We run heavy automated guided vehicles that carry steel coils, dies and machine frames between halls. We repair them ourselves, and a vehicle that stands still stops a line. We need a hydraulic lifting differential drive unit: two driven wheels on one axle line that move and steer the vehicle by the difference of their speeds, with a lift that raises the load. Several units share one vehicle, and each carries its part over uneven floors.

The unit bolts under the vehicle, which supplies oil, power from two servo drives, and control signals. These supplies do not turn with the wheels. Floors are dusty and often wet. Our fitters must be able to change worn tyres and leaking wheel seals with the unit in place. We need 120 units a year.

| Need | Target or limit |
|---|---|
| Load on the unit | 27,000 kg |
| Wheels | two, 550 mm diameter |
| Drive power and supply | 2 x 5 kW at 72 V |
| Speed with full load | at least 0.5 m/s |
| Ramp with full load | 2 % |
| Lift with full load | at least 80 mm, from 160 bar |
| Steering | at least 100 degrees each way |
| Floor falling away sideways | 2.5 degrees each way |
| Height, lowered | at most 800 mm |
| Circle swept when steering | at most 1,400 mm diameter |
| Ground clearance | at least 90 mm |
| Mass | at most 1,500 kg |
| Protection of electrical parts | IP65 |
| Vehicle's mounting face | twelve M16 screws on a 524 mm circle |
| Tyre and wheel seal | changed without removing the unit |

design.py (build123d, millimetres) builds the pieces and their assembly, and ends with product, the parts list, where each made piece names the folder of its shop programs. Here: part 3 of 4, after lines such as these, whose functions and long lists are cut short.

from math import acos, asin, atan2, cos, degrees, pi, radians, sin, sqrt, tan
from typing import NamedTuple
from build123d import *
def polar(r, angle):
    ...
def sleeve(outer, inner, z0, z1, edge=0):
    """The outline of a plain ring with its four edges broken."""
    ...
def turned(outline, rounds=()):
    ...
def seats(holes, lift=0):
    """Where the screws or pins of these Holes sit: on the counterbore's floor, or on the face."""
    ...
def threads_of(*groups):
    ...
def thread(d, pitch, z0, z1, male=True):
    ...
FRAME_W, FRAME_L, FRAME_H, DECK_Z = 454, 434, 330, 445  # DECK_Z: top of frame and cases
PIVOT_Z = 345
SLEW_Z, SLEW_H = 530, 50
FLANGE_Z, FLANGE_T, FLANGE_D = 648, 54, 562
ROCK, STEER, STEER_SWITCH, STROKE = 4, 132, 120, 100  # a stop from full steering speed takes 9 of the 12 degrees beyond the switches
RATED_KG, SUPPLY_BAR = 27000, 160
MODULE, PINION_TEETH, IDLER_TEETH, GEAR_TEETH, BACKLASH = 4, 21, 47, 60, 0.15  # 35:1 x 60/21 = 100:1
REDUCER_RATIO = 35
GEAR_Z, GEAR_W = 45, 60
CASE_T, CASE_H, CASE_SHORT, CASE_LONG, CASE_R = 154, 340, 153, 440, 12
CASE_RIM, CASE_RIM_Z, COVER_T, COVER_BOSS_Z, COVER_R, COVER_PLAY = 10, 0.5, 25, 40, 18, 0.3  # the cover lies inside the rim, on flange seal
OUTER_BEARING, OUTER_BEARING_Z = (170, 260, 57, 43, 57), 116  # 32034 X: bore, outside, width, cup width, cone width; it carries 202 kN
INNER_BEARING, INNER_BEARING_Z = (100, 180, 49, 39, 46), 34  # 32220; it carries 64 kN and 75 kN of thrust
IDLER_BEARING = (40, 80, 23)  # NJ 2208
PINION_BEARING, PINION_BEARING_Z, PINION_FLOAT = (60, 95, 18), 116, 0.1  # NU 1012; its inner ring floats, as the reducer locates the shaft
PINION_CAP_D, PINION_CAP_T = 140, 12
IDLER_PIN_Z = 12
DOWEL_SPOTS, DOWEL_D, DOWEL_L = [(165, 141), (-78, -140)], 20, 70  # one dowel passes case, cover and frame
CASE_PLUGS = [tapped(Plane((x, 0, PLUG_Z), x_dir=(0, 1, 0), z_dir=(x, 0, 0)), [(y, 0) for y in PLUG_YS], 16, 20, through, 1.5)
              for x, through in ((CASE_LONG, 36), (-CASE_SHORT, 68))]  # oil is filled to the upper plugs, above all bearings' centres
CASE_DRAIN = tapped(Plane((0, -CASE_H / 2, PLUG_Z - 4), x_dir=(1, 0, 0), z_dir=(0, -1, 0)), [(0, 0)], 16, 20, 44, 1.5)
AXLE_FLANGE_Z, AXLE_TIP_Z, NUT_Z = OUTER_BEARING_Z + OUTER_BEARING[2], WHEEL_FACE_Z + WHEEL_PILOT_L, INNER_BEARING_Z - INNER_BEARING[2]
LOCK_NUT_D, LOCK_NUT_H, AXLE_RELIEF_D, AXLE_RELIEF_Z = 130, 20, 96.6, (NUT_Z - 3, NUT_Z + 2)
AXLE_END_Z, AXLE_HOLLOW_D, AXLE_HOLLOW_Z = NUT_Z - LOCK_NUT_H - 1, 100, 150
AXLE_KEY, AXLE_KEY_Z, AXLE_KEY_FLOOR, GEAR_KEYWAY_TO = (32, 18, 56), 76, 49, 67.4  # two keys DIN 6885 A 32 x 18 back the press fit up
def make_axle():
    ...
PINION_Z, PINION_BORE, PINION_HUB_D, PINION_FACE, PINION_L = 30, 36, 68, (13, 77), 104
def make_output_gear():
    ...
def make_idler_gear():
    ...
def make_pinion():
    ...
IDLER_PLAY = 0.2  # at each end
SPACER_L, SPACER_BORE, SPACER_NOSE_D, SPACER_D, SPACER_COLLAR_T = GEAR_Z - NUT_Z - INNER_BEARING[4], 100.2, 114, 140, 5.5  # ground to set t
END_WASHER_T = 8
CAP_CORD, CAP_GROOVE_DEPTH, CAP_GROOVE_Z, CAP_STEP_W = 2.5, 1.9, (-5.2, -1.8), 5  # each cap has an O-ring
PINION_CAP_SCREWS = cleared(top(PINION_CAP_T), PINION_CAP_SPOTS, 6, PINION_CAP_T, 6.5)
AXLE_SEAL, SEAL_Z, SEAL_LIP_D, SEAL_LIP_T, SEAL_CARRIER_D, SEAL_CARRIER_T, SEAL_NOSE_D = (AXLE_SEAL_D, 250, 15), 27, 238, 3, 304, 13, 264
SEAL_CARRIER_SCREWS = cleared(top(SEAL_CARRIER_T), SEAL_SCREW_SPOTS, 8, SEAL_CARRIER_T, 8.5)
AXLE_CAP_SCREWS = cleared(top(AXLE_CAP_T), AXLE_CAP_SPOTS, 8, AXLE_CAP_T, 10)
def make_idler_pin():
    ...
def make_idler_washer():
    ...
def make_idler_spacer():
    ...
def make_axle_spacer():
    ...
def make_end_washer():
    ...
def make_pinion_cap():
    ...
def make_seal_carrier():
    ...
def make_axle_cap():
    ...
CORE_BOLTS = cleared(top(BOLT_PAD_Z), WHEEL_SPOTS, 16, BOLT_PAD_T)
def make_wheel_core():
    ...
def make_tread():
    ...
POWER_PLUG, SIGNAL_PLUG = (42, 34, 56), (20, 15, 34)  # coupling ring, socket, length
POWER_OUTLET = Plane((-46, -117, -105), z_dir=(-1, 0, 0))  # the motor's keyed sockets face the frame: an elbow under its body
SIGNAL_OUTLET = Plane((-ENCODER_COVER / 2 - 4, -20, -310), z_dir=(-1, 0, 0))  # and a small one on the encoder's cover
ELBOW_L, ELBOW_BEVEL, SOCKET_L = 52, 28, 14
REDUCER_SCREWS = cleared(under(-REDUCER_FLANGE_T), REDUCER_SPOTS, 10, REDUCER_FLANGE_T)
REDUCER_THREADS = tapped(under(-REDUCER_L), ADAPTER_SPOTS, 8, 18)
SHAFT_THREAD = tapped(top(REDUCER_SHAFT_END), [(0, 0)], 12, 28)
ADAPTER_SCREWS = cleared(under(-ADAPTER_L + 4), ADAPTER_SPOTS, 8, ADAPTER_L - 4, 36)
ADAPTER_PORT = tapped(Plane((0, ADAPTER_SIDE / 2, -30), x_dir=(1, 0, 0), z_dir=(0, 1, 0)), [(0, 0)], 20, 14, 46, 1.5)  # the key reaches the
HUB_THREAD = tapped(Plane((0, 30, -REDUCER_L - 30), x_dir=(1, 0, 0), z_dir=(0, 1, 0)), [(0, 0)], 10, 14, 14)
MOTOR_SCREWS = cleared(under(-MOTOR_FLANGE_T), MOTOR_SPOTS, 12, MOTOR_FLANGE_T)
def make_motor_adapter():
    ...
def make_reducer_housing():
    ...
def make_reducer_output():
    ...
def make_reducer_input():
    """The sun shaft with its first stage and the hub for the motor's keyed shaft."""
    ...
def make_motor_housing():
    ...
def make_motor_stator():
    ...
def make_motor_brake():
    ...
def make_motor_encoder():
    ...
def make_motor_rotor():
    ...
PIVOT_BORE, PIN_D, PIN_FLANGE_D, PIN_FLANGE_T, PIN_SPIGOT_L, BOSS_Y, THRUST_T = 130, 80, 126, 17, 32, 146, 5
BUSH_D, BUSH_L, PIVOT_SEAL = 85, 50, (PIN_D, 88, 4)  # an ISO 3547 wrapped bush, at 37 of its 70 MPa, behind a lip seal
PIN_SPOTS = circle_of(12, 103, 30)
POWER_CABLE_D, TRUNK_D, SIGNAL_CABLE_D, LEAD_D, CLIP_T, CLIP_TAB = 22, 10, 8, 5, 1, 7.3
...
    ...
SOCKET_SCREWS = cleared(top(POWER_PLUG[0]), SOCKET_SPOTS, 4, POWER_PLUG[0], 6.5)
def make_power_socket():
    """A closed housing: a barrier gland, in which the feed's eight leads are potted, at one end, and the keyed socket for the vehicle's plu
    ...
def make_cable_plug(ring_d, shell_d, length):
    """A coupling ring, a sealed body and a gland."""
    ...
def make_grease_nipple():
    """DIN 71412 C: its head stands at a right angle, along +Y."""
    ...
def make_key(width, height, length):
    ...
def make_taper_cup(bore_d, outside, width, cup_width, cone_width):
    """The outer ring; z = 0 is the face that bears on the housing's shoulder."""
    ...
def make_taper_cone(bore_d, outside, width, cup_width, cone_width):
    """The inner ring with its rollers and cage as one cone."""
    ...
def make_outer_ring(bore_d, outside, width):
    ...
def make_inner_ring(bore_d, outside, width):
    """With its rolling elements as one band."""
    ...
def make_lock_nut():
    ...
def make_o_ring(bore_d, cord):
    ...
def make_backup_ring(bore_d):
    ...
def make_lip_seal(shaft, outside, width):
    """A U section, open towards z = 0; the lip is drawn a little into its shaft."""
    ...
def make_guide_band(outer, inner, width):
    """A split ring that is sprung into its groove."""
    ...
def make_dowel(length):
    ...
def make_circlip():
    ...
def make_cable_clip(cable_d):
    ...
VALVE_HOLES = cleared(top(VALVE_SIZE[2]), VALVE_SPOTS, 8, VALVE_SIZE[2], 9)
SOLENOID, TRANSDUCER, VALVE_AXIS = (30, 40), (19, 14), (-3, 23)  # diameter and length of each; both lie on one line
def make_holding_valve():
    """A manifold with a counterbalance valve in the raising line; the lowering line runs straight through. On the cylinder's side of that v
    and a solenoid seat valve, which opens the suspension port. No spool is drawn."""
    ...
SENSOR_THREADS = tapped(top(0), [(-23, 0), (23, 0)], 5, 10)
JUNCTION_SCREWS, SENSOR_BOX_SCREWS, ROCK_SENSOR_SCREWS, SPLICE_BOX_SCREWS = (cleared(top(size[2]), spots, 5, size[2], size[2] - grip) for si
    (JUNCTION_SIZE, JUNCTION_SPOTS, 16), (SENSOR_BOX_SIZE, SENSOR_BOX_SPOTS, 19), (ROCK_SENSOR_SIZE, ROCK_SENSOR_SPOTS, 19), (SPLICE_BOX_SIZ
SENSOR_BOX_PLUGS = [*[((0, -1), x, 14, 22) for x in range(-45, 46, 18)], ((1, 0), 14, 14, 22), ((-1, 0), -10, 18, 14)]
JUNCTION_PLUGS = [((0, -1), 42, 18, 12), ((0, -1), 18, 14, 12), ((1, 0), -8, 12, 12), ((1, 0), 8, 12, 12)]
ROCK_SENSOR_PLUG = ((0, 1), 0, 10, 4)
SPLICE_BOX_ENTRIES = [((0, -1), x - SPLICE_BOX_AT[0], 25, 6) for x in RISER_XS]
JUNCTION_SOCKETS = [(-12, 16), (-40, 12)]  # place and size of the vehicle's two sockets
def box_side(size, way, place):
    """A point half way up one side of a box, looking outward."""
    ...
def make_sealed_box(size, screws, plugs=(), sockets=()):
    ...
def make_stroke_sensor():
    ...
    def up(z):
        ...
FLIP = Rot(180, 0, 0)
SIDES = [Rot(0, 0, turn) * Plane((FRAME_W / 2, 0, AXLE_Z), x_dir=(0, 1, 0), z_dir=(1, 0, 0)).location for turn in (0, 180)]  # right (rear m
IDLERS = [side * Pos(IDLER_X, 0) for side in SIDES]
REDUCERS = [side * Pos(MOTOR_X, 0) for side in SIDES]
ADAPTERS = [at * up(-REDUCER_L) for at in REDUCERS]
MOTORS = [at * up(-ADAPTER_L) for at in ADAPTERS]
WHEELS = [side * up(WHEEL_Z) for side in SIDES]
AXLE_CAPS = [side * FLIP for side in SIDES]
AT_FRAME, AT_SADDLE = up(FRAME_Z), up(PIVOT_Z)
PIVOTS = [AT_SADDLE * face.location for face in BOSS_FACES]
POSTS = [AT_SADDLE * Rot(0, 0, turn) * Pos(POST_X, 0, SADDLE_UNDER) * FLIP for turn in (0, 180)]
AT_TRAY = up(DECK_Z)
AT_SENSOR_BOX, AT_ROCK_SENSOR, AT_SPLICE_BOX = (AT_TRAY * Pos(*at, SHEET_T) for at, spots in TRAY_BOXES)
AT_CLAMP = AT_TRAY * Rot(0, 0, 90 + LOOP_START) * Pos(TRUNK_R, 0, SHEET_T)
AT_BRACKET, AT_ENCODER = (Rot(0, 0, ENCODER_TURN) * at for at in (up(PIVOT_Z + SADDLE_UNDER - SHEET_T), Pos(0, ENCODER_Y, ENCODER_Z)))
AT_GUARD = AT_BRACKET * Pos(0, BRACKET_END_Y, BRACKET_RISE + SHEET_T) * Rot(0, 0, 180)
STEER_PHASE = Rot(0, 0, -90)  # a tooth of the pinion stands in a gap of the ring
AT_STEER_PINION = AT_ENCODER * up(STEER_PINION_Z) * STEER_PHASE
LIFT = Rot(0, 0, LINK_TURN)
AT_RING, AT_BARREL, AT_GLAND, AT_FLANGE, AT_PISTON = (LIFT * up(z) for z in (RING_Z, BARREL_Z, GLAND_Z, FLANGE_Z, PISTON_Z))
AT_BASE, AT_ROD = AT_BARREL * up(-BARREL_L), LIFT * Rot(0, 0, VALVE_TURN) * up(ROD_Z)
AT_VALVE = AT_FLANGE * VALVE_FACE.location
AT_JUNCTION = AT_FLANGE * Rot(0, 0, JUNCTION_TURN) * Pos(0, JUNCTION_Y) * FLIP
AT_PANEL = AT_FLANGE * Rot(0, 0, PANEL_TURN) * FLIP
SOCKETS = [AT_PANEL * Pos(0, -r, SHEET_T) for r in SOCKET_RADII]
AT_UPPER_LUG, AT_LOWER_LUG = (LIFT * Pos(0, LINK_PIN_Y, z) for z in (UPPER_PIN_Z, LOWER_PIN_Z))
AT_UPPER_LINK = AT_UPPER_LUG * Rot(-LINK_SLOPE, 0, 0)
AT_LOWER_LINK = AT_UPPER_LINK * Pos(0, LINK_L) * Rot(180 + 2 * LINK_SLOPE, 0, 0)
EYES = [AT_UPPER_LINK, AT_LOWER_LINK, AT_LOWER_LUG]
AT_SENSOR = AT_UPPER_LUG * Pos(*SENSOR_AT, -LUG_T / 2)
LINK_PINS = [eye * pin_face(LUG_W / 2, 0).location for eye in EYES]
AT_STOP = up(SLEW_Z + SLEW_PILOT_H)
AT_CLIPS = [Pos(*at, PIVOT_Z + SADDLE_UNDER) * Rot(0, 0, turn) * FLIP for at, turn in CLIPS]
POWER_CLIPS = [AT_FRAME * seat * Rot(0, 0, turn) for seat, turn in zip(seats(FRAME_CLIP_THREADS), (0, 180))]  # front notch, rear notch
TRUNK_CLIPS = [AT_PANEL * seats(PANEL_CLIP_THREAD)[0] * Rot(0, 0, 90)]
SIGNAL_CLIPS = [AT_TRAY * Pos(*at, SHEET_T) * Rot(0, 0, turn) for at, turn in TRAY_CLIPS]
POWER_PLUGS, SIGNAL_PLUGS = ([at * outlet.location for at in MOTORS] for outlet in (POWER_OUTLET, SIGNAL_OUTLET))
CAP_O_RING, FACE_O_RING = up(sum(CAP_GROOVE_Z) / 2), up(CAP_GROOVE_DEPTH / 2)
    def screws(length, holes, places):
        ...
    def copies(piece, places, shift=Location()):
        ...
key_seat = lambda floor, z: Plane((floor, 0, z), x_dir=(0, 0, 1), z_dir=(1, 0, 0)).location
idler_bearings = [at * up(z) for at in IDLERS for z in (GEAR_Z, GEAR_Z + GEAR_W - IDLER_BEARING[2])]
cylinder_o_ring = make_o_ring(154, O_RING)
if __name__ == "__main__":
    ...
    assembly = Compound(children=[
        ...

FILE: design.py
        *copies(make_dowel(DOWEL_L), [side * Pos(x, y, COVER_T + 22 - DOWEL_L) for side in SIDES for x, y in DOWEL_SPOTS]),  # Case dowel
        *copies(make_plug(16, 10, 8), [side * seat for side in SIDES for holes in (*CASE_PLUGS, CASE_DRAIN) for seat in seats(holes, -3)]),  # Oil plug
        *copies(make_axle(), SIDES),  # Axle
        *copies(make_key(*AXLE_KEY), [side * Rot(0, 0, turn) for side in SIDES for turn in (0, 180)], key_seat(AXLE_KEY_FLOOR, AXLE_KEY_Z)),  # Axle key
        *copies(make_output_gear(), SIDES, up(GEAR_Z)),  # Output gear
        *copies(make_axle_spacer(), SIDES, up(GEAR_Z - SPACER_L)),  # Axle spacer
        *copies(make_taper_cup(*OUTER_BEARING), SIDES, up(OUTER_BEARING_Z)),  # Outer bearing cup
        *copies(make_taper_cone(*OUTER_BEARING), SIDES, up(OUTER_BEARING_Z)),  # Outer bearing cone
        *copies(make_taper_cup(*INNER_BEARING), SIDES, up(INNER_BEARING_Z) * FLIP),  # Inner bearing cup
        *copies(make_taper_cone(*INNER_BEARING), SIDES, up(INNER_BEARING_Z) * FLIP),  # Inner bearing cone
        *copies(make_lock_nut(), SIDES, up(NUT_Z) * FLIP),  # Lock nut
        *copies(make_axle_cap(), AXLE_CAPS),  # Axle cap
        *copies(make_o_ring(184, CAP_CORD), AXLE_CAPS, FACE_O_RING),  # Axle cap O-ring
        *screws(30, AXLE_CAP_SCREWS, AXLE_CAPS),  # Axle cap screw
        *copies(make_seal_carrier(), SIDES, up(CASE_T)),  # Seal carrier
        *copies(make_o_ring(264, CAP_CORD), SIDES, up(CASE_T) * FACE_O_RING),  # Seal carrier O-ring
        *screws(20, SEAL_CARRIER_SCREWS, [side * up(CASE_T) for side in SIDES]),  # Seal carrier screw
        *copies(make_lip_seal(*AXLE_SEAL), SIDES, up(CASE_T + SEAL_Z)),  # Axle seal
        *copies(make_wheel_core(), WHEELS),  # Wheel core
        *copies(make_tread(), WHEELS),  # Tread
        *screws(50, CORE_BOLTS, WHEELS),  # Wheel bolt
        *copies(make_idler_gear(), IDLERS, up(GEAR_Z)),  # Idler gear
        *copies(make_idler_pin(), IDLERS, up(IDLER_PIN_Z)),  # Idler pin
        *copies(make_outer_ring(*IDLER_BEARING), idler_bearings),  # Idler bearing outer
        *copies(make_inner_ring(*IDLER_BEARING), idler_bearings),  # Idler bearing inner
        *copies(make_idler_spacer(), IDLERS, up(GEAR_Z + IDLER_BEARING[2])),  # Idler spacer
        *copies(make_idler_washer(), [at * up(z) for at in IDLERS for z in (COVER_BOSS_Z + IDLER_PLAY, GEAR_Z + GEAR_W)]),  # Idler washer
        *copies(make_pinion(), REDUCERS, up(PINION_Z)),  # Pinion
        *copies(make_outer_ring(*PINION_BEARING), REDUCERS, up(PINION_BEARING_Z)),  # Pinion bearing outer
        *copies(make_inner_ring(*PINION_BEARING), REDUCERS, up(PINION_BEARING_Z)),  # Pinion bearing inner
        *copies(make_end_washer(), REDUCERS, up(PINION_Z + PINION_L)),  # End washer
        *copies(make_socket_part([(0, -30), (6, -30, 1.2), (6, -7.44), (13.44, 0), (0, 0)], 8, 0, 4.3), REDUCERS, up(PINION_Z + PINION_L + END_WASHER_T)),  # End screw
        *copies(make_pinion_cap(), REDUCERS, up(CASE_T - PINION_CAP_T)),  # Pinion cap
        *copies(make_o_ring(91, CAP_CORD), REDUCERS, up(CASE_T - PINION_CAP_T) * CAP_O_RING),  # Pinion cap O-ring
        *screws(16, PINION_CAP_SCREWS, [at * up(CASE_T - PINION_CAP_T) for at in REDUCERS]),  # Pinion cap screw
        *copies(make_reducer_housing(), REDUCERS),  # Reducer housing
        *copies(make_reducer_output(), REDUCERS),  # Reducer output
        *copies(make_reducer_input(), REDUCERS),  # Reducer input
        *copies(make_plug(10, 12, 5), REDUCERS, seats(HUB_THREAD, -0.5)[0]),  # Hub set screw
        *copies(make_o_ring(126, 2.5), REDUCERS, up(7.75)),  # Reducer O-ring
        *screws(30, REDUCER_SCREWS, REDUCERS),  # Reducer screw
        *copies(make_motor_adapter(), ADAPTERS),  # Motor adapter
        *screws(35, ADAPTER_SCREWS, ADAPTERS),  # Adapter screw
        *copies(make_plug(20, 10, 10), [at * seats(ADAPTER_PORT, -1)[0] for at in ADAPTERS]),  # Adapter plug
        *copies(make_motor_housing(), MOTORS),  # Motor housing
        *copies(make_motor_stator(), MOTORS),  # Motor stator
        *copies(make_motor_brake(), MOTORS),  # Motor brake
        *copies(make_motor_encoder(), MOTORS),  # Motor encoder
        *copies(make_motor_rotor(), MOTORS),  # Motor rotor
        *screws(40, MOTOR_SCREWS, MOTORS),  # Motor screw
        *copies(make_cable_plug(*POWER_PLUG), POWER_PLUGS),  # Power plug
        *copies(make_cable_plug(*SIGNAL_PLUG), SIGNAL_PLUGS),  # Signal plug
        *copies(make_pivot_cap(), PIVOTS),  # Pivot cap
        *screws(30, PIVOT_CAP_SCREWS, PIVOTS),  # Pivot cap screw
        *copies(make_grease_nipple(), PIVOTS, seats(GREASE_THREAD)[0]),  # Grease nipple
        *copies(turned(sleeve(BUSH_D, PIN_D, 0, BUSH_L, 0.6)), PIVOTS, up(BUSH_Z)),  # Pivot bush
        *copies(make_lip_seal(*PIVOT_SEAL), PIVOTS, up(CAP_NOSE_Z)),  # Pivot seal
        *copies(make_thrust_washer(), PIVOTS, up(PIN_FLANGE_T + END_PLAY / 2)),  # Thrust washer
        *copies(make_pivot_pin(), PIVOTS),  # Pivot pin
        *screws(25, PIN_SCREWS, PIVOTS),  # Pivot pin screw
        AT_SADDLE * make_saddle(),  # Saddle-1
        *copies(make_stop_post(), POSTS),  # Stop post
        *screws(40, POST_SCREWS, POSTS),  # Post screw
        AT_STOP * make_steering_stop(),  # Steering stop-1
        *copies(make_dowel(STOP_DOWEL_L), [AT_SADDLE * seat for seat in seats(SADDLE_STOP_DOWELS, -STOP_DOWEL_SUNK)]),  # Stop dowel
        *screws(45, STOP_SCREWS, [AT_STOP]),  # Stop screw
        *copies(make_cable_clip(LEAD_D), AT_CLIPS),  # Cable clip
        *copies(make_cable_clip(POWER_CABLE_D), POWER_CLIPS),  # Power clip
        *copies(make_cable_clip(TRUNK_D), TRUNK_CLIPS),  # Trunk clip
        *copies(make_cable_clip(SIGNAL_CABLE_D), SIGNAL_CLIPS),  # Signal clip
        *copies(make_cap_screw(5, 8), AT_CLIPS + POWER_CLIPS + TRUNK_CLIPS + SIGNAL_CLIPS, up(CLIP_T)),  # Clip screw
        *copies(turned([(0, 0), (6, 0, 0.5), (6, -SWITCH_L, 0.5), (0, -SWITCH_L)]), [AT_SADDLE * seat for seat in seats(SADDLE_SWITCHES, SWITCH_PROUD)]),  # Steering switch
        *copies(make_hexagon_part(18, 6, bore_d=12), [Pos(x, y, PIVOT_Z + SADDLE_UNDER - 6) for x, y in SWITCH_SPOTS]),  # Switch nut
        up(SLEW_Z) * make_slewing_inner_ring(),  # Slewing inner ring-1
        up(SLEW_Z) * make_slewing_outer_ring(),  # Slewing outer ring-1
        *screws(45, SADDLE_SCREWS, [AT_SADDLE]),  # Saddle screw
        AT_BRACKET * make_encoder_bracket(),  # Encoder bracket-1
        *screws(20, BRACKET_SCREWS, [AT_BRACKET]),  # Bracket screw
        AT_ENCODER * make_encoder_body(),  # Steering encoder-1
        AT_ENCODER * STEER_PHASE * make_encoder_shaft(),  # Encoder shaft-1
        *screws(12, BRACKET_ENCODER_SCREWS, [AT_BRACKET]),  # Encoder screw
        AT_STEER_PINION * make_steering_pinion(),  # Steering pinion-1
        AT_STEER_PINION * seats(STEER_SET_SCREW, -1)[0] * make_plug(5, 10, 2.5),  # Pinion set screw-1
        AT_GUARD * make_pinion_guard(),  # Pinion guard-1
        *screws(10, GUARD_SCREWS, [AT_GUARD]),  # Guard screw
        AT_TRAY * make_loom_tray(),  # Loom tray-1
        *screws(20, TRAY_SCREWS, [AT_TRAY]),  # Tray screw
        AT_SENSOR_BOX * make_sealed_box(SENSOR_BOX_SIZE, SENSOR_BOX_SCREWS, SENSOR_BOX_PLUGS),  # Sensor box-1
        AT_ROCK_SENSOR * make_sealed_box(ROCK_SENSOR_SIZE, ROCK_SENSOR_SCREWS, [ROCK_SENSOR_PLUG]),  # Rock sensor-1
        AT_SPLICE_BOX * make_sealed_box(SPLICE_BOX_SIZE, SPLICE_BOX_SCREWS, SPLICE_BOX_ENTRIES),  # Splice box-1
        *screws(25, SENSOR_BOX_SCREWS, [AT_SENSOR_BOX]) + screws(25, ROCK_SENSOR_SCREWS, [AT_ROCK_SENSOR]) + screws(25, SPLICE_BOX_SCREWS, [AT_SPLICE_BOX]),  # Box screw
        AT_CLAMP * make_loop_clamp(),  # Loop clamp-1
        *screws(25, CLAMP_SCREWS, [AT_CLAMP]),  # Clamp screw
        AT_PANEL * make_socket_panel(),  # Socket panel-1
        *screws(20, PANEL_SCREWS, [AT_PANEL]),  # Panel screw
        *copies(make_power_socket(), SOCKETS),  # Power socket
        *screws(40, SOCKET_SCREWS, SOCKETS),  # Socket screw
        AT_RING * make_cylinder_ring(),  # Cylinder ring-1
        *screws(50, RING_SCREWS, [AT_RING]),  # Ring screw
        AT_BARREL * make_barrel(),  # Barrel-1
        AT_BASE * make_barrel_base(),  # Barrel base-1
        *screws(45, BASE_SCREWS, [AT_BASE]),  # Base screw
        AT_GLAND * make_gland(),  # Gland-1
        *screws(60, RING_GLAND_SCREWS, [AT_RING]),  # Gland screw
        *copies(cylinder_o_ring, [AT_BASE * up(BASE_SEAL_Z + O_WIDTH / 2), AT_GLAND * up(GLAND_SEAL_Z + O_WIDTH / 2)]),  # Barrel O-ring
        *copies(make_backup_ring(CYLINDER_BORE), [AT_BASE * up(BASE_GROOVE_Z[0]), AT_GLAND * up(GLAND_GROOVE_Z[1] - BACKUP_T)]),  # Barrel back-up ring
        AT_GLAND * up(WIPER_Z[1]) * FLIP * make_lip_seal(ROD_D, 148, 5),  # Wiper-1
        AT_GLAND * up(ROD_SEAL_Z[0]) * make_lip_seal(ROD_D, 150, 10),  # Rod seal-1
        AT_GLAND * up(ROD_BAND_Z[0]) * make_guide_band(ROD_D + 2 * BAND_T, ROD_D, ROD_BAND_Z[1] - ROD_BAND_Z[0]),  # Rod guide band-1
        AT_ROD * make_rod(),  # Rod-1
        *screws(35, ROD_SCREWS, [AT_ROD]),  # Rod screw
        *copies(make_o_ring(23, 2.5), [AT_ROD * Pos(*spot, -PORT_SEAT[1] / 2) for spot in (RAISE_SPOT, LOWER_SPOT)] + [AT_VALVE * Pos(*spot, PORT_SEAT[1] / 2) for spot in FLANGE_GALLERIES.spots]),  # Port O-ring
        AT_PISTON * up(-STUB_SEAL_Z - O_WIDTH / 2) * make_o_ring(104, O_RING),  # Piston O-ring-1
        *copies(make_backup_ring(STUB_D), [AT_ROD * up(z) for z in (STUB_GROOVE_Z[0], STUB_GROOVE_Z[1] - BACKUP_T)]),  # Piston back-up ring
        AT_PISTON * make_piston(),  # Piston-1
        AT_PISTON * seats(PISTON_LOCK, -3.53)[0] * make_plug(10, 20, 5),  # Piston set screw-1
        AT_PISTON * up(PISTON_SEAL_Z[0]) * turned(sleeve(CYLINDER_BORE + 2, 145, 0, 8, 1)),  # Piston seal-1
        *copies(make_guide_band(CYLINDER_BORE - 0.04, CYLINDER_BORE - 2 * BAND_T, 32), [AT_PISTON * up(z0) for z0, z1 in PISTON_BANDS_Z]),  # Piston guide band
        AT_FLANGE * make_top_flange(),  # Top flange-1
        AT_VALVE * make_holding_valve(),  # Holding valve-1
        *screws(45, VALVE_HOLES, [AT_VALVE]),  # Valve screw
        AT_JUNCTION * make_sealed_box(JUNCTION_SIZE, JUNCTION_SCREWS, JUNCTION_PLUGS, JUNCTION_SOCKETS),  # Junction box-1
        *screws(25, JUNCTION_SCREWS, [AT_JUNCTION]),  # Junction screw
        AT_UPPER_LUG * make_upper_lug(),  # Upper lug-1
        AT_LOWER_LUG * make_lower_lug(),  # Lower lug-1
        *screws(35, UPPER_LUG_SCREWS, [AT_UPPER_LUG]) + screws(35, LOWER_LUG_SCREWS, [AT_LOWER_LUG]),  # Lug screw
        *copies(make_link(), EYES[:2]),  # Link
        *copies(turned([(LINK_BUSH[0] / 2, LINK_BUSH[4] - LINK_BUSH[2]), (LINK_BUSH[1] / 2, LINK_BUSH[4] - LINK_BUSH[2], 0.5), (LINK_BUSH[1] / 2, 0), (LINK_BUSH[3] / 2, 0), (LINK_BUSH[3] / 2, LINK_BUSH[4]),
                        (LINK_BUSH[0] / 2, LINK_BUSH[4], 0.5)]), [eye * pin_face(side * EYE_W / 2, 0).location for eye in EYES for side in (1, -1)]),  # Link bush
        *copies(make_link_pin(), LINK_PINS),  # Link pin
        *copies(make_circlip(), LINK_PINS, up(CIRCLIP_Z[0])),  # Circlip
        AT_SENSOR * make_stroke_sensor(),  # Stroke sensor-1
        *screws(30, SENSOR_SCREWS, [AT_UPPER_LUG]),  # Sensor screw
        AT_LOWER_LUG * seats(WIRE_EYE_THREAD)[0] * make_hexagon_part(8, 4, [(0, -8), (2.5, -8, 0.5), (2.5, 6), (0, 6)]),  # Wire anchor-1
    ])

    def made(name, material, finish, **more):
        return {name: {"folder": name.lower().replace(" ", "_"), "material": material, "finish": finish, **more}}

    def bought(name, what, finish=None, material=None, grams=None, **more):
        return {name: {"bought": what, **{word: value for word, value in dict(finish=finish, material=material, grams=grams).items() if value}, **more}}

    def named(piece, *numbers):
        return [f"{piece}-{n}" for n in numbers]

    def lot(piece, each, k=1):
        """The copies of a piece that belong to side, end or panel k, which has so many each."""
        return named(piece, *range((k - 1) * each + 1, k * each + 1))

    def of(k, *pieces):
        return [f"{piece}-{k}" for piece in pieces]

    def way(place, *local):
        return [round(v, 6) for v in (place * Pos(*local)).position - place.position]

    def spot(place, *local):
        return [round(v, 3) for v in (place * Pos(*local)).position]

    def put(names, direction=None, travel=None, **more):
        return {"put": [names] if isinstance(names, str) else names, **({"from": direction, "travel": travel} if direction else {}), **more}

    def hinge(name, on, moves, place, axis=(0, 0, 1), **more):
        return {"name": name, "type": "hinge", "on": on, "moves": moves, "at": spot(place, 0, 0, 0), "axis": way(place, *axis), **more}

    def cable(d, finish, *stations):
        return {"d": d, "finish": finish, "through": [[body, list(at), list(heading)] for body, at, heading in stations]}

    def coupling(outlet, plug, male):
        return {"male": male, "d": plug[1], "pitch": 1, "from": spot(outlet.location, 0, 0, 2), "to": spot(outlet.location, 0, 0, SOCKET_L)}

    S355, C45, CRMO, CASE_STEEL, IRON, BRONZE, S235 = "structural steel S355", "steel C45", "alloy steel 42CrMo4", "case-hardening steel 16MnCr5", "ductile iron", "phosphor bronze", "mild steel S235"  # the iron is EN-GJS-500-7; 42CrMo4 is bought tempered
    DARK, BLACK, BRIGHT = "#3c3e41 paint", "blackened steel", "steel"
    MOTOR = "PMSM servo motor, 180 frame, 72 V 90 A 5 kW 23.9 N m 2000 rpm IP65, with 24 V 40 N m spring brake, absolute encoder, thermistor and two keyed sockets"
    REDUCER = "two-stage planetary reducer, 160 frame, 35:1, 900 N m rated, 1800 N m peak, output DIN 5480 W40 x 2"
    SLEW = "four-point ball slewing bearing 430 x 624 x 50, sealed, external gear module 2 x 310"
    ENCODER = "absolute multi-turn encoder 58 mm, CANopen, 24 V 2 W, IP65"
    POWER_POLES = "3 x 150 A (250 A for 10 s) + 4 pins, IP67"
    NAMES = {1: "right", 2: "left"}
    UP, DOWN, REAR, FRONT = [0, 0, 1], [0, 0, -1], [0, 1, 0], [0, -1, 0]

    def side_drive_steps(k):
        out, back, name = way(SIDES[k - 1], 0, 0, 1), way(SIDES[k - 1], 0, 0, -1), NAMES[k]
        along, above = way(SIDES[k - 1], 1, 0, 0), UP
        against = [-v for v in along]
        plugs = lot("Oil plug", 5, k)
        return [
            {"group": f"{name} idler", "steps": [
                put(of(k, "Idler gear")),
                put(of(2 * k - 1, "Idler bearing outer", "Idler bearing inner"), back, 40),
                put(of(k, "Idler spacer"), out, 50),
                put(of(2 * k, "Idler bearing outer", "Idler bearing inner"), out, 40)]},
            {"group": f"{name} pinion cap", "steps": [put(of(k, "Pinion cap")), put(of(k, "Pinion cap O-ring"), in_place="opened")]},
            {"group": f"{name} axle cap", "steps": [put(of(k, "Axle cap")), put(of(k, "Axle cap O-ring"), out, 10)]},
            {"group": f"{name} seal carrier", "steps": [put(of(k, "Seal carrier")), put(of(k, "Axle seal"), out, 20), put(of(k, "Seal carrier O-ring"), back, 10)]},
            {"group": f"{name} axle", "steps": [put(of(k, "Axle")), put(f"Axle key-{2 * k - 1}", along, 30), put(f"Axle key-{2 * k}", against, 30)]},
            {"group": f"{name} reducer", "steps": [
                put(of(k, "Reducer housing", "Reducer output", "Reducer input")),
                put(of(k, "Reducer O-ring"), in_place="opened"),
                put(of(k, "Pinion"), out, 115)]},
            {"group": f"{name} drive", "steps": [
                put(of(k, "Gear case")),
                put(of(k, "Outer bearing cup", "Outer bearing cone"), out, 60),
                put(f"@{name} axle", out, 220),
                put(f"@{name} seal carrier", out, 80),
                put(lot("Seal carrier screw", 8, k), out, 35),
                put(of(k, "Output gear"), back, 160),
                put(of(k, "Axle spacer"), back, 90),
                put(f"Idler washer-{2 * k}", back, 120),
                put(f"@{name} idler", back, 120),
                put(f"Idler washer-{2 * k - 1}", back, 60),
                put(of(k, "Idler pin"), out, 150),
                put(lot("Case dowel", 2, k), back, 60),
                put(of(k, "Case cover"), back, 90),
                put(lot("Cover screw", 12, k), back, 50),
                put(of(k, "Inner bearing cup", "Inner bearing cone"), back, 80),
                put(of(k, "Lock nut"), back, 30),
                put(f"@{name} axle cap", back, 45),
                put(lot("Axle cap screw", 6, k), back, 45),
                put(f"@{name} reducer", back, 150),
                put(lot("Reducer screw", 4, k), back, 200),
                put(of(k, "Pinion bearing outer", "Pinion bearing inner"), out, 45),
                put(of(k, "End washer"), out, 30),
                put(of(k, "End screw"), out, 50),
                put(f"@{name} pinion cap", out, 30),
                put(lot("Pinion cap screw", 4, k), out, 30),
                put(plugs[:2], along, 20), put(plugs[2:4], against, 20), put(plugs[4], DOWN, 20),
                put(of(k, "Motor adapter"), back, 60),
                put(lot("Adapter screw", 6, k), back, 80)]},
            {"group": f"{name} wheel", "steps": [put(of(k, "Wheel core")), put(of(k, "Tread"), in_place="poured")]}]

    def lift_steps():
        radial = lambda place: way(place, 0, 0, 1)
        pin_way = way(LIFT, 1, 0, 0)
        bushes = lambda k: [put(f"Link bush-{2 * k - 1}", pin_way, 30), put(f"Link bush-{2 * k}", [-v for v in pin_way], 30)]
        return [
            {"group": "gland", "steps": [put("Gland-1"), *[put(name, in_place="opened") for name in ("Rod guide band-1", "Rod seal-1", "Wiper-1", "Barrel back-up ring-2", "Barrel O-ring-2")]]},
            {"group": "piston", "steps": [put("Piston-1"), *[put(name, in_place="opened") for name in ("Piston seal-1", "Piston guide band-2")]]},
            {"group": "base", "steps": [put("Barrel base-1"), *[put(name, in_place="opened") for name in ("Barrel back-up ring-1", "Barrel O-ring-1")]]},
            {"group": "valve", "steps": [put("Holding valve-1"), put(lot("Port O-ring", 2, 2), way(AT_VALVE, 0, 0, -1), 10)]},
            {"group": "lower lug", "steps": [put("Lower lug-1"), *bushes(3), put("Wire anchor-1", UP, 15)]},
            {"group": "upper lug", "steps": [put("Upper lug-1"), put("Stroke sensor-1", DOWN, 10), put(lot("Sensor screw", 2), UP, 40)]},
            *[{"group": f"link {k}", "steps": [put(f"Link-{k}"), *bushes(k)]} for k in (1, 2)],
            {"group": "ram", "steps": [
                put("Rod-1"),
                put(lot("Port O-ring", 2), UP, 10),
                put("Top flange-1", UP, 20),
                put(lot("Rod screw", 16), DOWN, 60),
                put("@gland", DOWN, 290),
                *[put(name, in_place="opened") for name in (*lot("Piston back-up ring", 2), "Piston O-ring-1")],
                put("@piston", DOWN, 100),
                put("Piston set screw-1", way(AT_PISTON, 1, 0, 0), 35),
                put("Piston guide band-1", in_place="opened"),
                put("Junction box-1", DOWN, 10),
                put(lot("Junction screw", 2), DOWN, 35),
                put("Socket panel-1", DOWN, 10),
                put(lot("Panel screw", 2), DOWN, 30),
                put([*lot("Power socket", 2), "Trunk clip-1"], DOWN, 10),
                put([*lot("Socket screw", 8), "Clip screw-6"], DOWN, 50)]},
            {"group": "turret", "steps": [
                put("Cylinder ring-1"),
                put(["Slewing inner ring-1", "Slewing outer ring-1"], DOWN, 60),
                put(lot("Ring screw", 16), UP, 70),
                put("@lower lug", UP, 30),
                put(lot("Lug screw", 4, 2), UP, 50),
                put("Barrel-1", UP, 400),
                put("@ram", UP, 380),
                put(lot("Gland screw", 12), DOWN, 80),
                put("@base", DOWN, 30),
                put(lot("Base screw", 12), DOWN, 55),
                put("@valve", radial(AT_VALVE), 30),
                put(lot("Valve screw", 4), radial(AT_VALVE), 60),
                put("@upper lug", UP, 80),
                put(lot("Lug screw", 4, 1), UP, 50),
                put("@link 2", way(AT_LOWER_LINK, 0, -1, 0), 50),
                put("Link pin-3", pin_way, 120),
                put("@link 1", way(AT_UPPER_LINK, 0, 0, 1), 50),
                put(named("Link pin", 1, 2), pin_way, 120),
                *[put(clip, in_place="opened") for clip in lot("Circlip", 3)]]},
            {"group": "encoder", "steps": [
                put("Encoder bracket-1"),
                put(["Steering encoder-1", "Encoder shaft-1"], DOWN, 40),
                put(lot("Encoder screw", 3), UP, 20),
                put("Steering pinion-1", UP, 30),
                put("Pinion set screw-1", way(AT_STEER_PINION, 1, 0, 0), 15),
                put("Pinion guard-1", UP, 40),
                put(lot("Guard screw", 2), UP, 20)]},
            {"group": "head", "steps": [
                put("Saddle-1"),
                put(lot("Stop post", 2), DOWN, 10),
                put(lot("Post screw", 4), DOWN, 70),
                put(lot("Stop dowel", 2), UP, 30),
                put("Steering stop-1", UP, 35),
                put(lot("Stop screw", 4), UP, 55),
                put(lot("Steering switch", 3), DOWN, 45),
                put(lot("Switch nut", 3), DOWN, 25),
                put("@turret", UP, 350),
                put(lot("Saddle screw", 16), DOWN, 55),
                put("@encoder", DOWN, 80),
                put(lot("Bracket screw", 2), DOWN, 30),
                put(lot("Cable clip", 3), DOWN, 10),
                put(lot("Clip screw", 3), DOWN, 20)]}]

    def tray_steps():
        return [{"group": "tray", "steps": [
            put("Loom tray-1"),
            put([*lot("Signal clip", 2), *of(1, "Splice box", "Loop clamp", "Sensor box", "Rock sensor")], UP, 10),
            put([*named("Clip screw", 7, 8), *lot("Box screw", 6), *lot("Clamp screw", 2)], UP, 55)]},
            put("@tray", UP, 20), put(lot("Tray screw", 4), UP, 30), put(lot("Power clip", 2), DOWN, 60), put(named("Clip screw", 4, 5), DOWN, 65)]

    def pivot_steps(k):
        out, back = (way(PIVOTS[k - 1], 0, 0, z) for z in (1, -1))
        return [{"group": f"cap {k}", "steps": [put(of(k, "Pivot cap")), put(of(k, "Pivot bush"), back, 60), put(of(k, "Pivot seal"), back, 10), put(of(k, "Grease nipple"), out, 15)]},
                put(of(k, "Pivot pin"), out, 110), put(lot("Pivot pin screw", len(PIN_SPOTS), k), out, 100), put(of(k, "Thrust washer"), out, 65),
                put(f"@cap {k}", out, 65), put(lot("Pivot cap screw", 8, k), out, 50)]

    def mouth(body, place, length=0, leaving=1):
        """Where a cable leaves (1) or enters (-1) a plug or gland."""
        return (body, spot(place, 0, 0, length), way(place, 0, 0, leaving))

    def box_mouth(body, place, size, plug, leaving=-1):
        return mouth(body, place * box_side(size, *plug[:2]).location, plug[3], leaving)

    def through_clip(body, place, cable_d, heading):
        return [(body, tuple(Vector(spot(place, *clip_loop(cable_d))) + Vector(heading) * along), heading) for along in (-6, 6)]

    def around(body, r, angle, z, turning):
        """A point on a circle about the steering axis; the cable runs anticlockwise (1) or clockwise (-1)."""
        return (body, (*polar(r, 90 + angle), z), (*polar(turning, 180 + angle), 0))

    def rolling_loop(r, depth):
        """From the clamp round the bend and under the lower lug, which keeps it down as the ram rises. The lead's middle lies depth inside the loop's outer face."""
        on_tray, on_case, high = DECK_Z + SHEET_T + depth, DECK_Z + depth, LOOP_TOP_Z - depth
        bend, tray_edge = (high - on_case) / 2, -degrees(asin(TRAY_W / 2 / r))
        lower, upper = [(LOOP_START + tray_edge) / 2, tray_edge], [LOOP_BEND + (LOOP_END - LOOP_BEND) * k / 3 for k in range(4)]

        def in_bend(turn):
            out, rise = sin(radians(turn)), -cos(radians(turn))
            body, at, heading = around("frame", r, LOOP_BEND - degrees(bend * out / r), on_case + bend * (1 + rise), rise)
            return (body, at, (*heading[:2], out))

        return [*[("frame", spot(AT_CLAMP, r - TRUNK_R, side * CLAMP_T / 2, depth), way(AT_CLAMP, 0, -1, 0)) for side in (1, -1)], *[around("frame", r, angle, on_tray, -1) for angle in lower],
                *[in_bend(turn) for turn in range(0, 180, 30)], *[around("turret", r, angle, high, 1) for angle in upper]]

    def riser(n):
        """A fixed power cable from the bottom of the frame over its rear wall to the splice box."""
        entry = box_mouth("frame", AT_SPLICE_BOX, SPLICE_BOX_SIZE, SPLICE_BOX_ENTRIES[n])
        x, y, over = entry[1]
        return [("frame", (x, RISER_Y, POWER_LOW_Z + 70), UP), ("frame", (x, RISER_Y, over - (y - RISER_Y)), UP), entry]

    def feed(n):
        """A motor's eight leads, from the splice box round the loop to its socket."""
        return [cable(d, POWER, ("frame", spot(AT_SPLICE_BOX, SPLICE_BOX_ENTRIES[n][1] - outward, SPLICE_BOX_SIZE[1] / 2, (SPLICE_BOX_SIZE[2] - FEED_H) / 2 + depth), REAR), *rolling_loop(LOOP_RADII[n] + outward, depth),
                      ("ram", spot(SOCKETS[n], SOCKET_BODY_L / 2 + SOCKET_GLAND_L, -outward, POWER_PLUG[0] / 2 + depth - FEED_MIDDLE), way(SOCKETS[n], -1, 0, 0))) for d, outward, depth in FEED_LEADS]

    def into_notch(k):
        """An encoder cable from its motor, behind the power plug, into the notch."""
        stations = [((312, -232, 246), (-1, 0, -0.5)), ((205, -252, 180), (-1, 0, -0.5)), ((168, -215, POWER_LOW_Z), REAR), ((168, -170, POWER_LOW_Z), REAR)]
        side = Rot(0, 0, 180 * k)
        return [mouth("frame", SIGNAL_PLUGS[k - 1], SIGNAL_PLUG[2]), *[("frame", spot(side, *at), way(side, *heading)) for at, heading in stations]]

    def over_wall(n, side, box):
        """An encoder cable up the frame's rear wall and through its clip on the tray to the box."""
        return [("frame", (side * 105, 146, 340), UP), ("frame", (side * 105, 146, 420), UP), *through_clip("frame", SIGNAL_CLIPS[n], SIGNAL_CABLE_D, way(SIGNAL_CLIPS[n], 0, -side, 0)),
                *[("frame", (x, 203, DECK_Z + 11), (-side, 0, 0)) for x in (side * 60, box[1][0] + side * 25)], box]

    def limit_lead(n, side):
        return [switch_tail(2 - n), ("saddle", (side * 164, -92, LOOM_Z), (side * 0.3, 1, 0)), ("saddle", (side * 174, 0, LOOM_Z + 18), REAR), *through_clip("saddle", AT_CLIPS[n], LEAD_D, REAR),
                ("saddle", (side * 140, 142, LOOM_Z + 22), (-side, 0.7, -0.2))]

    switch_tail = lambda n: ("saddle", (*SWITCH_SPOTS[n], SLEW_Z + SLEW_PILOT_H + SWITCH_PROUD - SWITCH_L), DOWN)
    sensor_box = lambda n, leaving=-1: box_mouth("frame", AT_SENSOR_BOX, SENSOR_BOX_SIZE, SENSOR_BOX_PLUGS[n], leaving)
    junction = lambda n: box_mouth("ram", AT_JUNCTION, JUNCTION_SIZE, JUNCTION_PLUGS[n])
    LOOM_Z, GAP_Z = DECK_Z + 26, FLANGE_Z - 18  # under the saddle's table, and between cylinder ring and top flange
    LIFT_NEWTONS = round(0.95 * SUPPLY_BAR / 10 * pi * CYLINDER_BORE ** 2 / 4, -3)
    UNDER_PISTON, OVER_PISTON = [0, 0, PISTON_Z - PISTON_L + 30], [(ROD_D + CYLINDER_BORE) / 4, 0, PISTON_Z + 40]
    POWER, SIGNAL = "black rubber", "#23402a rubber"

    product = {
        "name": "Hydraulic lifting differential drive unit, 550 mm wheels, 27 t",
        "yearly": 120,
        "part_of": "heavy automated guided vehicle",
        "stands": False,
        "mounted": ["Top flange-1"],
        "pieces": {
            **made("Centre frame", IRON, DARK), **made("Gear case", S355, DARK), **made("Case cover", S355, DARK),
            **made("Axle", CRMO, "steel", threads=thread(INNER_BEARING[0], 2, AXLE_END_Z, AXLE_RELIEF_Z[0])), **made("Axle spacer", C45, "steel"), **made("Axle cap", S355, BLACK), **made("Seal carrier", S355, BLACK),
            **made("Output gear", CASE_STEEL, "steel"), **made("Idler gear", CASE_STEEL, "steel"), **made("Pinion", CASE_STEEL, "steel"), **made("Idler pin", CRMO, "steel"),
            **made("Idler spacer", C45, "steel"), **made("Idler washer", C45, "steel"), **made("End washer", C45, "steel"), **made("Pinion cap", S355, BLACK),
            **made("Wheel core", IRON, "#242526 paint"),
            **made("Tread", "rubber", "#bd8551 rubber"),
            **made("Motor adapter", "aluminium 6061-T6", DARK),
            **made("Pivot cap", C45, DARK), **made("Pivot pin", CRMO, "steel"), **made("Thrust washer", BRONZE, "bronze"),
            **made("Saddle", IRON, DARK), **made("Stop post", CRMO, BLACK), **made("Steering stop", C45, BLACK),
            **made("Encoder bracket", S235, DARK), **made("Steering pinion", "acetal (POM)", "black plastic"), **made("Pinion guard", S235, DARK), **made("Loom tray", S235, DARK), **made("Socket panel", S235, DARK),
            **made("Loop clamp", "acetal (POM)", "black plastic"),
            **made("Cylinder ring", CRMO, BRIGHT), **made("Barrel", S355, BLACK), **made("Barrel base", C45, BLACK), **made("Gland", CRMO, BLACK),
            **made("Rod", CRMO, "chrome", threads=thread(*STUB_THREAD, -ROD_L - STUB_END, -ROD_L - STUB_L - STUB_RELIEF_W)),
            **made("Piston", C45, "steel", threads=thread(*STUB_THREAD, -STUB_L - 2, -STUB_END - 2, False)),
            **made("Top flange", C45, BRIGHT), **made("Upper lug", CRMO, DARK), **made("Lower lug", CRMO, DARK), **made("Link", CRMO, DARK), **made("Link pin", CRMO, BLACK),
            **{name: {"bought": f"ISO4762 {size}", "finish": BLACK} for name, size in {
                "Case bolt": "M20x160", "Cover screw": "M12x30", "Axle cap screw": "M8x30", "Seal carrier screw": "M8x20", "Wheel bolt": "M16x50", "Pinion cap screw": "M6x16", "Reducer screw": "M10x30",
                "Adapter screw": "M8x35", "Motor screw": "M12x40", "Pivot cap screw": "M12x30", "Pivot pin screw": "M10x25", "Saddle screw": "M12x45", "Bracket screw": "M8x20", "Encoder screw": "M4x12",
                "Panel screw": "M8x20", "Ring screw": "M12x50", "Base screw": "M12x45", "Gland screw": "M12x60", "Rod screw": "M12x35", "Valve screw": "M8x45", "Junction screw": "M5x25",
                "Lug screw": "M10x35", "Sensor screw": "M5x30", "Stop screw": "M12x45", "Clip screw": "M5x8", "Post screw": "M10x40", "Guard screw": "M5x10", "Tray screw": "M8x20",
                "Box screw": "M5x25", "Clamp screw": "M5x25", "Socket screw": "M4x40"}.items()},
            **bought("Case dowel", "ISO2338 20x70"), **bought("End screw", "ISO10642 M12x30"), **bought("Pinion set screw", "ISO4026 M5x10"), **bought("Hub set screw", "ISO4026 M10x12"),
            **bought("Stop dowel", "ISO2338 20x45"), **bought("Piston set screw", "ISO4026 M10x20"), **bought("Circlip", "circlip DIN 471 20 x 1.2", BLACK, "spring steel"),
            **bought("Oil plug", "socket plug DIN 906 M16 x 1.5", "#161616 paint", "steel", threads=thread(16, 1.5, 0, -10)),
            **bought("Adapter plug", "socket plug DIN 906 M20 x 1.5", DARK, "steel", threads=thread(20, 1.5, 0, -10)),
            **bought("Axle key", "parallel key DIN 6885 A 32 x 18 x 56", "steel", C45),
            **{f"{name} {ring}": {"bought": what, "finish": "steel", "material": "bearing steel 100Cr6", "grams": grams} for name, rings, what, masses in (
                ("Outer bearing", ("cup", "cone"), "tapered roller bearing 32034 X, 170 x 260 x 57", (3400, 7100)), ("Inner bearing", ("cup", "cone"), "tapered roller bearing 32220, 100 x 180 x 49", (1600, 3300)),
                ("Idler bearing", ("outer", "inner"), "cylindrical roller bearing NJ 2208 C3, 40 x 80 x 23", (200, 300)), ("Pinion bearing", ("outer", "inner"), "cylindrical roller bearing NU 1012, 60 x 95 x 18", (200, 280))) for ring, grams in zip(rings, masses)},
            **bought("Lock nut", "self-locking shaft nut KMK 20, M100 x 2", "steel", "steel", threads=thread(INNER_BEARING[0], 2, 0, LOCK_NUT_H, False)),
            **bought("Axle seal", "radial lip seal 220 x 250 x 15", "black rubber", "rubber NBR"), **bought("Pivot seal", "radial lip seal 80 x 88 x 4", "black rubber", "rubber NBR"),
            **bought("Pivot bush", "steel-backed POM bush with grease pockets, ISO 3547 80 x 85 x 50, 70 MPa when oscillating", "steel", "steel"),
            **bought("Reducer housing", REDUCER, "#484b4e paint", "steel", 13000, threads=threads_of(REDUCER_THREADS)),
            **bought("Reducer output", REDUCER, "steel", "steel", 4500, threads=threads_of(SHAFT_THREAD)), **bought("Reducer input", REDUCER, "steel", "steel", 3500, threads=threads_of(HUB_THREAD)),
            **bought("Motor housing", MOTOR, "#47494b paint", "aluminium 6063-T6", 9000, threads=[coupling(POWER_OUTLET, POWER_PLUG, True), coupling(SIGNAL_OUTLET, SIGNAL_PLUG, True)]),
            **bought("Motor stator", MOTOR, "copper", "electrical steel M270-35A", 10000),
            **bought("Motor brake", MOTOR, "steel", "steel", 3500), **bought("Motor encoder", MOTOR, "black plastic", "ABS", 200), **bought("Motor rotor", MOTOR, "steel", "steel", 7300),
            **bought("Grease nipple", "90 degree grease nipple DIN 71412 C M8 x 1", "zinc steel", "steel", threads=thread(8, 1, 0, -5.5)),
            **bought("Slewing inner ring", SLEW, BLACK, CRMO, 21000, threads=threads_of(SLEW_INNER_THREADS)), **bought("Slewing outer ring", SLEW, DARK, CRMO, 30000, threads=threads_of(SLEW_OUTER_THREADS)),
            **bought("Steering switch", "flush inductive safety switch M12 x 1, 4 mm, two self-tested outputs, PL d, 24 V 30 mA, IP65", "nickel", "brass", 30, threads=thread(12, 1, 0, -SWITCH_L)), **bought("Switch nut", "ISO4035 M12x1"),
            **bought("Steering encoder", ENCODER, "aluminium", "aluminium", 330, threads=threads_of(ENCODER_THREADS)), **bought("Encoder shaft", ENCODER, "steel", "steel", 40),
            **{name: {"bought": f"P-clip for {d} mm cable, M5 hole", "finish": "black plastic", "material": "PA6"} for name, d in (("Cable clip", LEAD_D), ("Signal clip", SIGNAL_CABLE_D), ("Trunk clip", TRUNK_D), ("Power clip", POWER_CABLE_D))},
            **bought("Power socket", f"surface-mount socket in a closed housing with a barrier gland for single leads, {POWER_POLES}", "nickel", "aluminium", 350),
            **bought("Splice box", "cast-resin splice box with crimp connectors for two cables, each 3 x 150 A (250 A for 10 s) + earth + 4 x 2 A, IP68", "black plastic", "PBT-GF30", 350),
            **bought("Power plug", f"keyed plug with screened gland, {POWER_POLES}", "nickel", "aluminium", 200, threads=[coupling(Plane.XY, POWER_PLUG, False)]),
            **bought("Signal plug", "keyed encoder plug with screened gland, 4 pins, 2 A, IP67", "nickel", "zinc", 45, threads=[coupling(Plane.XY, SIGNAL_PLUG, False)]),
            **bought("Sensor box", "M12 distribution box with seven keyed plugs and a trunk gland, 24 V 4 A, IP67", "black plastic", "PBT-GF30", 260),
            **bought("Rock sensor", "inductive distance sensor 40 x 40, 1 to 26 mm, 4-20 mA, 24 V, IP67", "black plastic", "PBT-GF30", 130),
            **{name: {"bought": f"ORING {size}", "material": "rubber NBR"} for name, size in {
                "Reducer O-ring": "126x2.5", "Axle cap O-ring": "184x2.5", "Seal carrier O-ring": "264x2.5", "Pinion cap O-ring": "91x2.5", "Barrel O-ring": "154x3.55", "Piston O-ring": "104x3.55", "Port O-ring": "23x2.5"}.items()},
            **{name: {"bought": f"skive-cut back-up ring ISO 3601-4, {d} x {d - 2 * O_DEPTH:g} x {BACKUP_T}", "finish": "white plastic", "material": "PTFE", "flexible": True}
               for name, d in (("Barrel back-up ring", CYLINDER_BORE), ("Piston back-up ring", STUB_D))},
            **bought("Wiper", "polyurethane rod wiper 140 x 148 x 5", "#d8a030 rubber", "TPU"), **bought("Rod seal", "polyurethane U-cup rod seal 140 x 150 x 10", "#d8a030 rubber", "TPU"),
            **bought("Piston seal", "polyurethane double-acting piston seal 160 x 145 x 8", "#1f6f86 rubber", "TPU"),
            **bought("Rod guide band", "fabric guide strip 1.5 x 32, cut for a 140 rod", "#6b4a2b plastic", "phenolic laminate", flexible=True), **bought("Piston guide band", "fabric guide strip 1.5 x 32, cut for a 160 bore", "#6b4a2b plastic", "phenolic laminate", flexible=True),
            **bought("Holding valve", "single counterbalance (load-holding) valve block, relieving at 210 bar, rod side free, G3/8 ports, with a G1/4 suspension port behind a 24 V 18 W solenoid seat valve, and 4-20 mA pressure transducer, electrical parts IP65", BLACK, "steel", 1100),
            **bought("Junction box", "junction box with four glands and keyed sockets M16 (19 pins) and M12 (5 pins), 24 V 4 A, IP67", "black plastic", "PBT-GF30", 220),
            **bought("Stroke sensor", "draw-wire position sensor 150 mm, 4-20 mA, 24 V, IP65", "black plastic", "aluminium", 150, threads=threads_of(SENSOR_THREADS)),
            **bought("Wire anchor", "draw-wire anchor stud M5", "steel", "stainless steel 304", threads=thread(5, 0.8, 0, -8)),
            **bought("Link bush", "flanged steel-backed bronze and PTFE bush 20 x 23 x 21.5, 250 MPa", "bronze", "steel"),
        },
        "bodies": {
            "frame": ["Centre frame-1"],
            **{f"{name} wheel": [*of(k, "Wheel core", "Tread", "Axle", "Output gear", "Axle spacer", "Outer bearing cone", "Inner bearing cone", "Lock nut"), *lot("Wheel bolt", 12, k), *lot("Axle key", 2, k)] for k, name in NAMES.items()},
            **{f"{name} idler": [*of(k, "Idler gear"), *lot("Idler bearing outer", 2, k)] for k, name in NAMES.items()},
            **{f"{name} pinion": of(k, "Pinion", "Reducer output", "Pinion bearing inner", "End washer", "End screw") for k, name in NAMES.items()},
            **{f"{name} rotor": of(k, "Motor rotor", "Reducer input", "Hub set screw") for k, name in NAMES.items()},
            "saddle": [*of(1, "Saddle", "Slewing inner ring", "Encoder bracket", "Steering encoder", "Pinion guard"), *lot("Pivot pin", 2), *lot("Pivot pin screw", 2 * len(PIN_SPOTS)), *lot("Stop post", 2), *lot("Post screw", 4),
                       *lot("Steering switch", 3), *lot("Switch nut", 3), *lot("Guard screw", 2),
                       "Steering stop-1", *lot("Stop dowel", 2), *lot("Stop screw", 4), *lot("Cable clip", 3), *lot("Clip screw", 3), *lot("Saddle screw", 16), *lot("Bracket screw", 2), *lot("Encoder screw", 3)],
            "steering pinion": of(1, "Steering pinion", "Encoder shaft", "Pinion set screw"),
            "turret": [*of(1, "Cylinder ring", "Slewing outer ring", "Barrel", "Barrel base", "Gland", "Wiper", "Rod seal", "Rod guide band", "Lower lug", "Wire anchor"), *lot("Ring screw", 16),
                       *lot("Base screw", 12), *lot("Gland screw", 12), *lot("Barrel O-ring", 2), *lot("Barrel back-up ring", 2), *lot("Lug screw", 4, 2), *lot("Link bush", 2, 3)],
            "ram": [*of(1, "Top flange", "Rod", "Piston", "Piston seal", "Piston O-ring", "Piston set screw", "Holding valve", "Junction box", "Upper lug", "Stroke sensor", "Link pin", "Circlip"), *lot("Rod screw", 16), *lot("Port O-ring", 4),
                    "Socket panel-1", *lot("Panel screw", 2), *lot("Power socket", 2), *lot("Socket screw", 8), "Trunk clip-1", "Clip screw-6",
                    *lot("Piston guide band", 2), *lot("Piston back-up ring", 2), *lot("Valve screw", 4), *lot("Junction screw", 2), *lot("Lug screw", 4), *lot("Sensor screw", 2)],
            "upper link": ["Link-1", "Link pin-2", "Circlip-2", *lot("Link bush", 2, 1)],
            "lower link": ["Link-2", "Link pin-3", "Circlip-3", *lot("Link bush", 2, 2)],
        },
        "joins": [
            *[[*of(k, a, b), how] for k in NAMES for a, b, how in (
                ("Tread", "Wheel core", "overmould"), ("Outer bearing cup", "Gear case", "press"), ("Inner bearing cup", "Case cover", "press"), ("Outer bearing cone", "Axle", "press"),
                ("Inner bearing cone", "Axle", "press"), ("Axle seal", "Seal carrier", "press"), ("Idler pin", "Gear case", "press"), ("Pinion bearing inner", "Pinion", "press"),
                ("Output gear", "Axle", "press"), ("Pivot bush", "Pivot cap", "press"), ("Pivot seal", "Pivot cap", "press"))],
            *[[ring, f"Idler gear-{k}", "press"] for k in NAMES for ring in lot("Idler bearing outer", 2, k)],
            *[[dowel, f"Gear case-{k}", "press"] for k in NAMES for dowel in lot("Case dowel", 2, k)],
            ["Rod seal-1", "Gland-1", "press"], ["Piston seal-1", "Piston-1", "press"],  # each is sprung into its groove and squeezed there
            *[[pin, "Saddle-1", "press"] for pin in lot("Stop dowel", 2)],
            *[[bush, eye, "press"] for k, eye in enumerate(("Link-1", "Link-2", "Lower lug-1"), 1) for bush in lot("Link bush", 2, k)],
        ],
        "joints": [
            *[joint for k, name in NAMES.items() for joint in (
                hinge(f"{name} wheel", "frame", f"{name} wheel", SIDES[k - 1] * up(OUTER_BEARING_Z)), hinge(f"{name} idler", "frame", f"{name} idler", IDLERS[k - 1] * up(GEAR_Z + GEAR_W / 2)),
                hinge(f"{name} pinion", "frame", f"{name} pinion", REDUCERS[k - 1]), hinge(f"{name} rotor", "frame", f"{name} rotor", MOTORS[k - 1]))],
            hinge("rock", "frame", "saddle", AT_SADDLE, (0, 1, 0), range=[-ROCK, ROCK], holds_by="load"),  # follows the floor; its stops take 128 kN m, the whole load on one wheel
            hinge("steer", "saddle", "turret", up(SLEW_Z + SLEW_H / 2), range=[-STEER, STEER], holds_by="load"),  # turned and held by the two wheel drives, through the floor
            hinge("steering encoder", "saddle", "steering pinion", AT_ENCODER),
            {"name": "lift", "type": "slide", "on": "turret", "moves": "ram", "at": [0, 0, GLAND_Z], "axis": UP, "range": [0, STROKE]},
            hinge("upper link", "ram", "upper link", AT_UPPER_LUG, (1, 0, 0)),
            hinge("knee", "upper link", "lower link", AT_LOWER_LINK, (1, 0, 0)),
        ],
        "loops": [{"between": ["lower link", "turret"], "at": spot(AT_LOWER_LUG, 0, 0, 0), "axis": way(LIFT, 1, 0, 0)}],
        "stops": [{"joint": "rock", "at": ROCK, "between": ["Stop post-1", "Centre frame-1"]}, {"joint": "rock", "at": -ROCK, "between": ["Stop post-2", "Centre frame-1"]},
                  {"joint": "steer", "at": STEER, "between": ["Cylinder ring-1", "Steering stop-1"]}, {"joint": "steer", "at": -STEER, "between": ["Cylinder ring-1", "Steering stop-1"]},
                  {"joint": "lift", "at": 0, "between": ["Piston-1", "Barrel base-1"]}, {"joint": "lift", "at": STROKE, "between": ["Piston-1", "Gland-1"]}],
        "couples": [
            *[couple for k, name in NAMES.items() for couple in (
                {"follows": f"{name} idler", "drive": f"{name} wheel", "ratio": -GEAR_TEETH / IDLER_TEETH, "between": of(k, "Idler gear", "Output gear")},
                {"follows": f"{name} pinion", "drive": f"{name} idler", "ratio": -IDLER_TEETH / PINION_TEETH, "between": of(k, "Pinion", "Idler gear")},
                {"follows": f"{name} rotor", "drive": f"{name} pinion", "ratio": REDUCER_RATIO, "between": of(k, "Reducer input", "Reducer output"), "unit": True})],
            {"follows": "steering encoder", "drive": "steer", "ratio": -SLEW_TEETH / STEER_TEETH, "between": ["Steering pinion-1", "Slewing outer ring-1"]}],
        "rolls": {"along": FRONT, "wheels": [[f"{name} wheel", f"Tread-{k}"] for k, name in NAMES.items()]},
        "drives": [  # wheels: 23.9 N m x 100 at 90 %, twice that for seconds; lift: the supply's pressure less 5 % for the seals, and its brake is the holding valve
            *[{"joint": f"{name} wheel", "by": of(k, "Motor stator", "Motor rotor"), "rated": 2150, "peak": 4300, "speed": 120, "brake": True} for k, name in NAMES.items()],
            {"joint": "lift", "by": ["Barrel-1", "Piston-1"], "rated": LIFT_NEWTONS, "peak": LIFT_NEWTONS, "speed": 8, "brake": True}],
        "tools": [{"on": "Top flange-1", "at": [0, 0, FLANGE_Z + FLANGE_T], "payload_kg": RATED_KG}],
        "carries": [{"on": ["Top flange-1"], "newtons": round(RATED_KG * 9.81)}],
        # The vehicle holds the two servo drives, the pump unit, the accumulator, the fuses and the stop circuit; its looms plug in under the top flange, where nothing moves against it.
        # 72 V, 90 A (180 A for seconds) from each drive, fused at 125 A: power socket, the loop's leads, splice box, fixed screened cable 3 x 25 mm2 + 2 pairs, power plug, motor.
        # In the loop each phase is two 10 mm2 cores in parallel, one above the other. They and the 6 mm2 earth core are continuous-flex single cores (TPE, 90 C), rated for a rolling bend of 7.5 diameters.
        # So is the 4 x 0.5 mm2 lead that continues the pairs: the 24 V 1.2 A brake release and the thermistor. The earth core joins the fixed cable's 16 mm2 screen, and so the motor, to the socket's shell.
        # From the clamp to the sockets a loose flat sleeve of aramid braid keeps the loop's leads together and takes the rubbing; it is not drawn
        # 5 V 0.2 A from each drive: junction box, screened continuous-flex trunk of ten pairs (rated for a rolling bend of 5 diameters), sensor box, signal plug, motor encoder.
        # 24 V control supply, fused at 2 A: through the same trunk to the steering encoder (CAN), the home and two limit switches (two channels each) and the rock sensor (4-20 mA);
        # from the junction box to the valve's solenoid (0.75 A), the pressure transducer and the stroke sensor (4-20 mA).
        # Beyond 105 degrees of steering the drives are held to rated torque and a fifth of their speed. A limit switch stops them and then bars only its own direction, so that the unit steers back.
        # The rock sensor halts travel at 3 degrees, before a post lands.
        # In travel the solenoid opens the cylinder to the accumulator, so that the vehicle's units share its load; the rod side breathes to the tank through the float centre of the vehicle's valve.
        # The stop button takes the torque off both drives, lets the brakes close and drops the solenoid, so that the cylinder holds its load.
        "cables": [
            cable(POWER_CABLE_D, POWER, mouth("frame", POWER_PLUGS[0], POWER_PLUG[2]), *through_clip("frame", POWER_CLIPS[1], POWER_CABLE_D, FRONT), ("frame", (-POWER_LOW_X, RISER_Y + 68, POWER_LOW_Z), FRONT),
                  *riser(0)),
            cable(POWER_CABLE_D, POWER, mouth("frame", POWER_PLUGS[1], POWER_PLUG[2]), *through_clip("frame", POWER_CLIPS[0], POWER_CABLE_D, REAR), ("frame", (85, -112, POWER_LOW_Z), (-0.93, 0.37, 0)),
                  ("frame", (-113, -34, POWER_LOW_Z), (-0.93, 0.37, 0)), ("frame", (RISER_XS[1], RISER_Y - 70, POWER_LOW_Z), REAR), *riser(1)),
            *feed(0), *feed(1),
            cable(TRUNK_D, SIGNAL, sensor_box(7, 1), ("frame", (-72, 260.5, DECK_Z + 18.5), (-1, -0.3, -0.1)), ("frame", (-110, 289, DECK_Z + 14), (0, 1, -0.1)), *rolling_loop(TRUNK_R, TRUNK_D / 2),
                  around("ram", 312, 14, GAP_Z, 1), *through_clip("ram", TRUNK_CLIPS[0], TRUNK_D, way(AT_PANEL, -1, 0, 0)), ("ram", spot(AT_JUNCTION, 74, -66, JUNCTION_SIZE[2] / 2), way(AT_JUNCTION, -1, 0, 0)), junction(0)),
            cable(SIGNAL_CABLE_D, SIGNAL, *into_notch(1), ("frame", (-160, 144, 195), (0.4, 0, 1)), *over_wall(0, -1, sensor_box(2))),
            cable(SIGNAL_CABLE_D, SIGNAL, *into_notch(2), ("frame", (160, 60, 215), (-0.2, 1, 0.5)), *over_wall(1, 1, sensor_box(3))),

            cable(LEAD_D, "black rubber", ("saddle", spot(AT_ENCODER, *ENCODER_OUTLET), way(AT_ENCODER, 1, 0, 0)), ("saddle", (-58, 312, 497), (0.3, -1, 0)), *through_clip("saddle", AT_CLIPS[2], LEAD_D, FRONT),
                  ("saddle", (-58, 212, 490), (0, -1, -0.6)), ("frame", (-44, 200, LOOM_Z - 2), (1, 0.5, -0.5)), sensor_box(0)),
            cable(LEAD_D, "black rubber", *limit_lead(1, -1), ("frame", (-45, 182, LOOM_Z), (1, 0.3, -0.2)), sensor_box(1)),
            cable(LEAD_D, "black rubber", switch_tail(0), ("frame", (19, STOP_R, LOOM_Z + 2), (1, 0.2, -0.2)), sensor_box(4)),
            cable(LEAD_D, "black rubber", *limit_lead(0, 1), ("frame", (80, 186, LOOM_Z), (-1, 0.6, -0.2)), sensor_box(5)),
            cable(4, "black rubber", box_mouth("frame", AT_ROCK_SENSOR, ROCK_SENSOR_SIZE, ROCK_SENSOR_PLUG, 1), sensor_box(6)),
            cable(LEAD_D, "black rubber", ("ram", spot(AT_VALVE, VALVE_SIZE[0] / 2 + SOLENOID[1], *VALVE_AXIS), way(AT_VALVE, 1, 0, 0)), around("ram", 294, 50, GAP_Z + 12, 1), junction(1)),
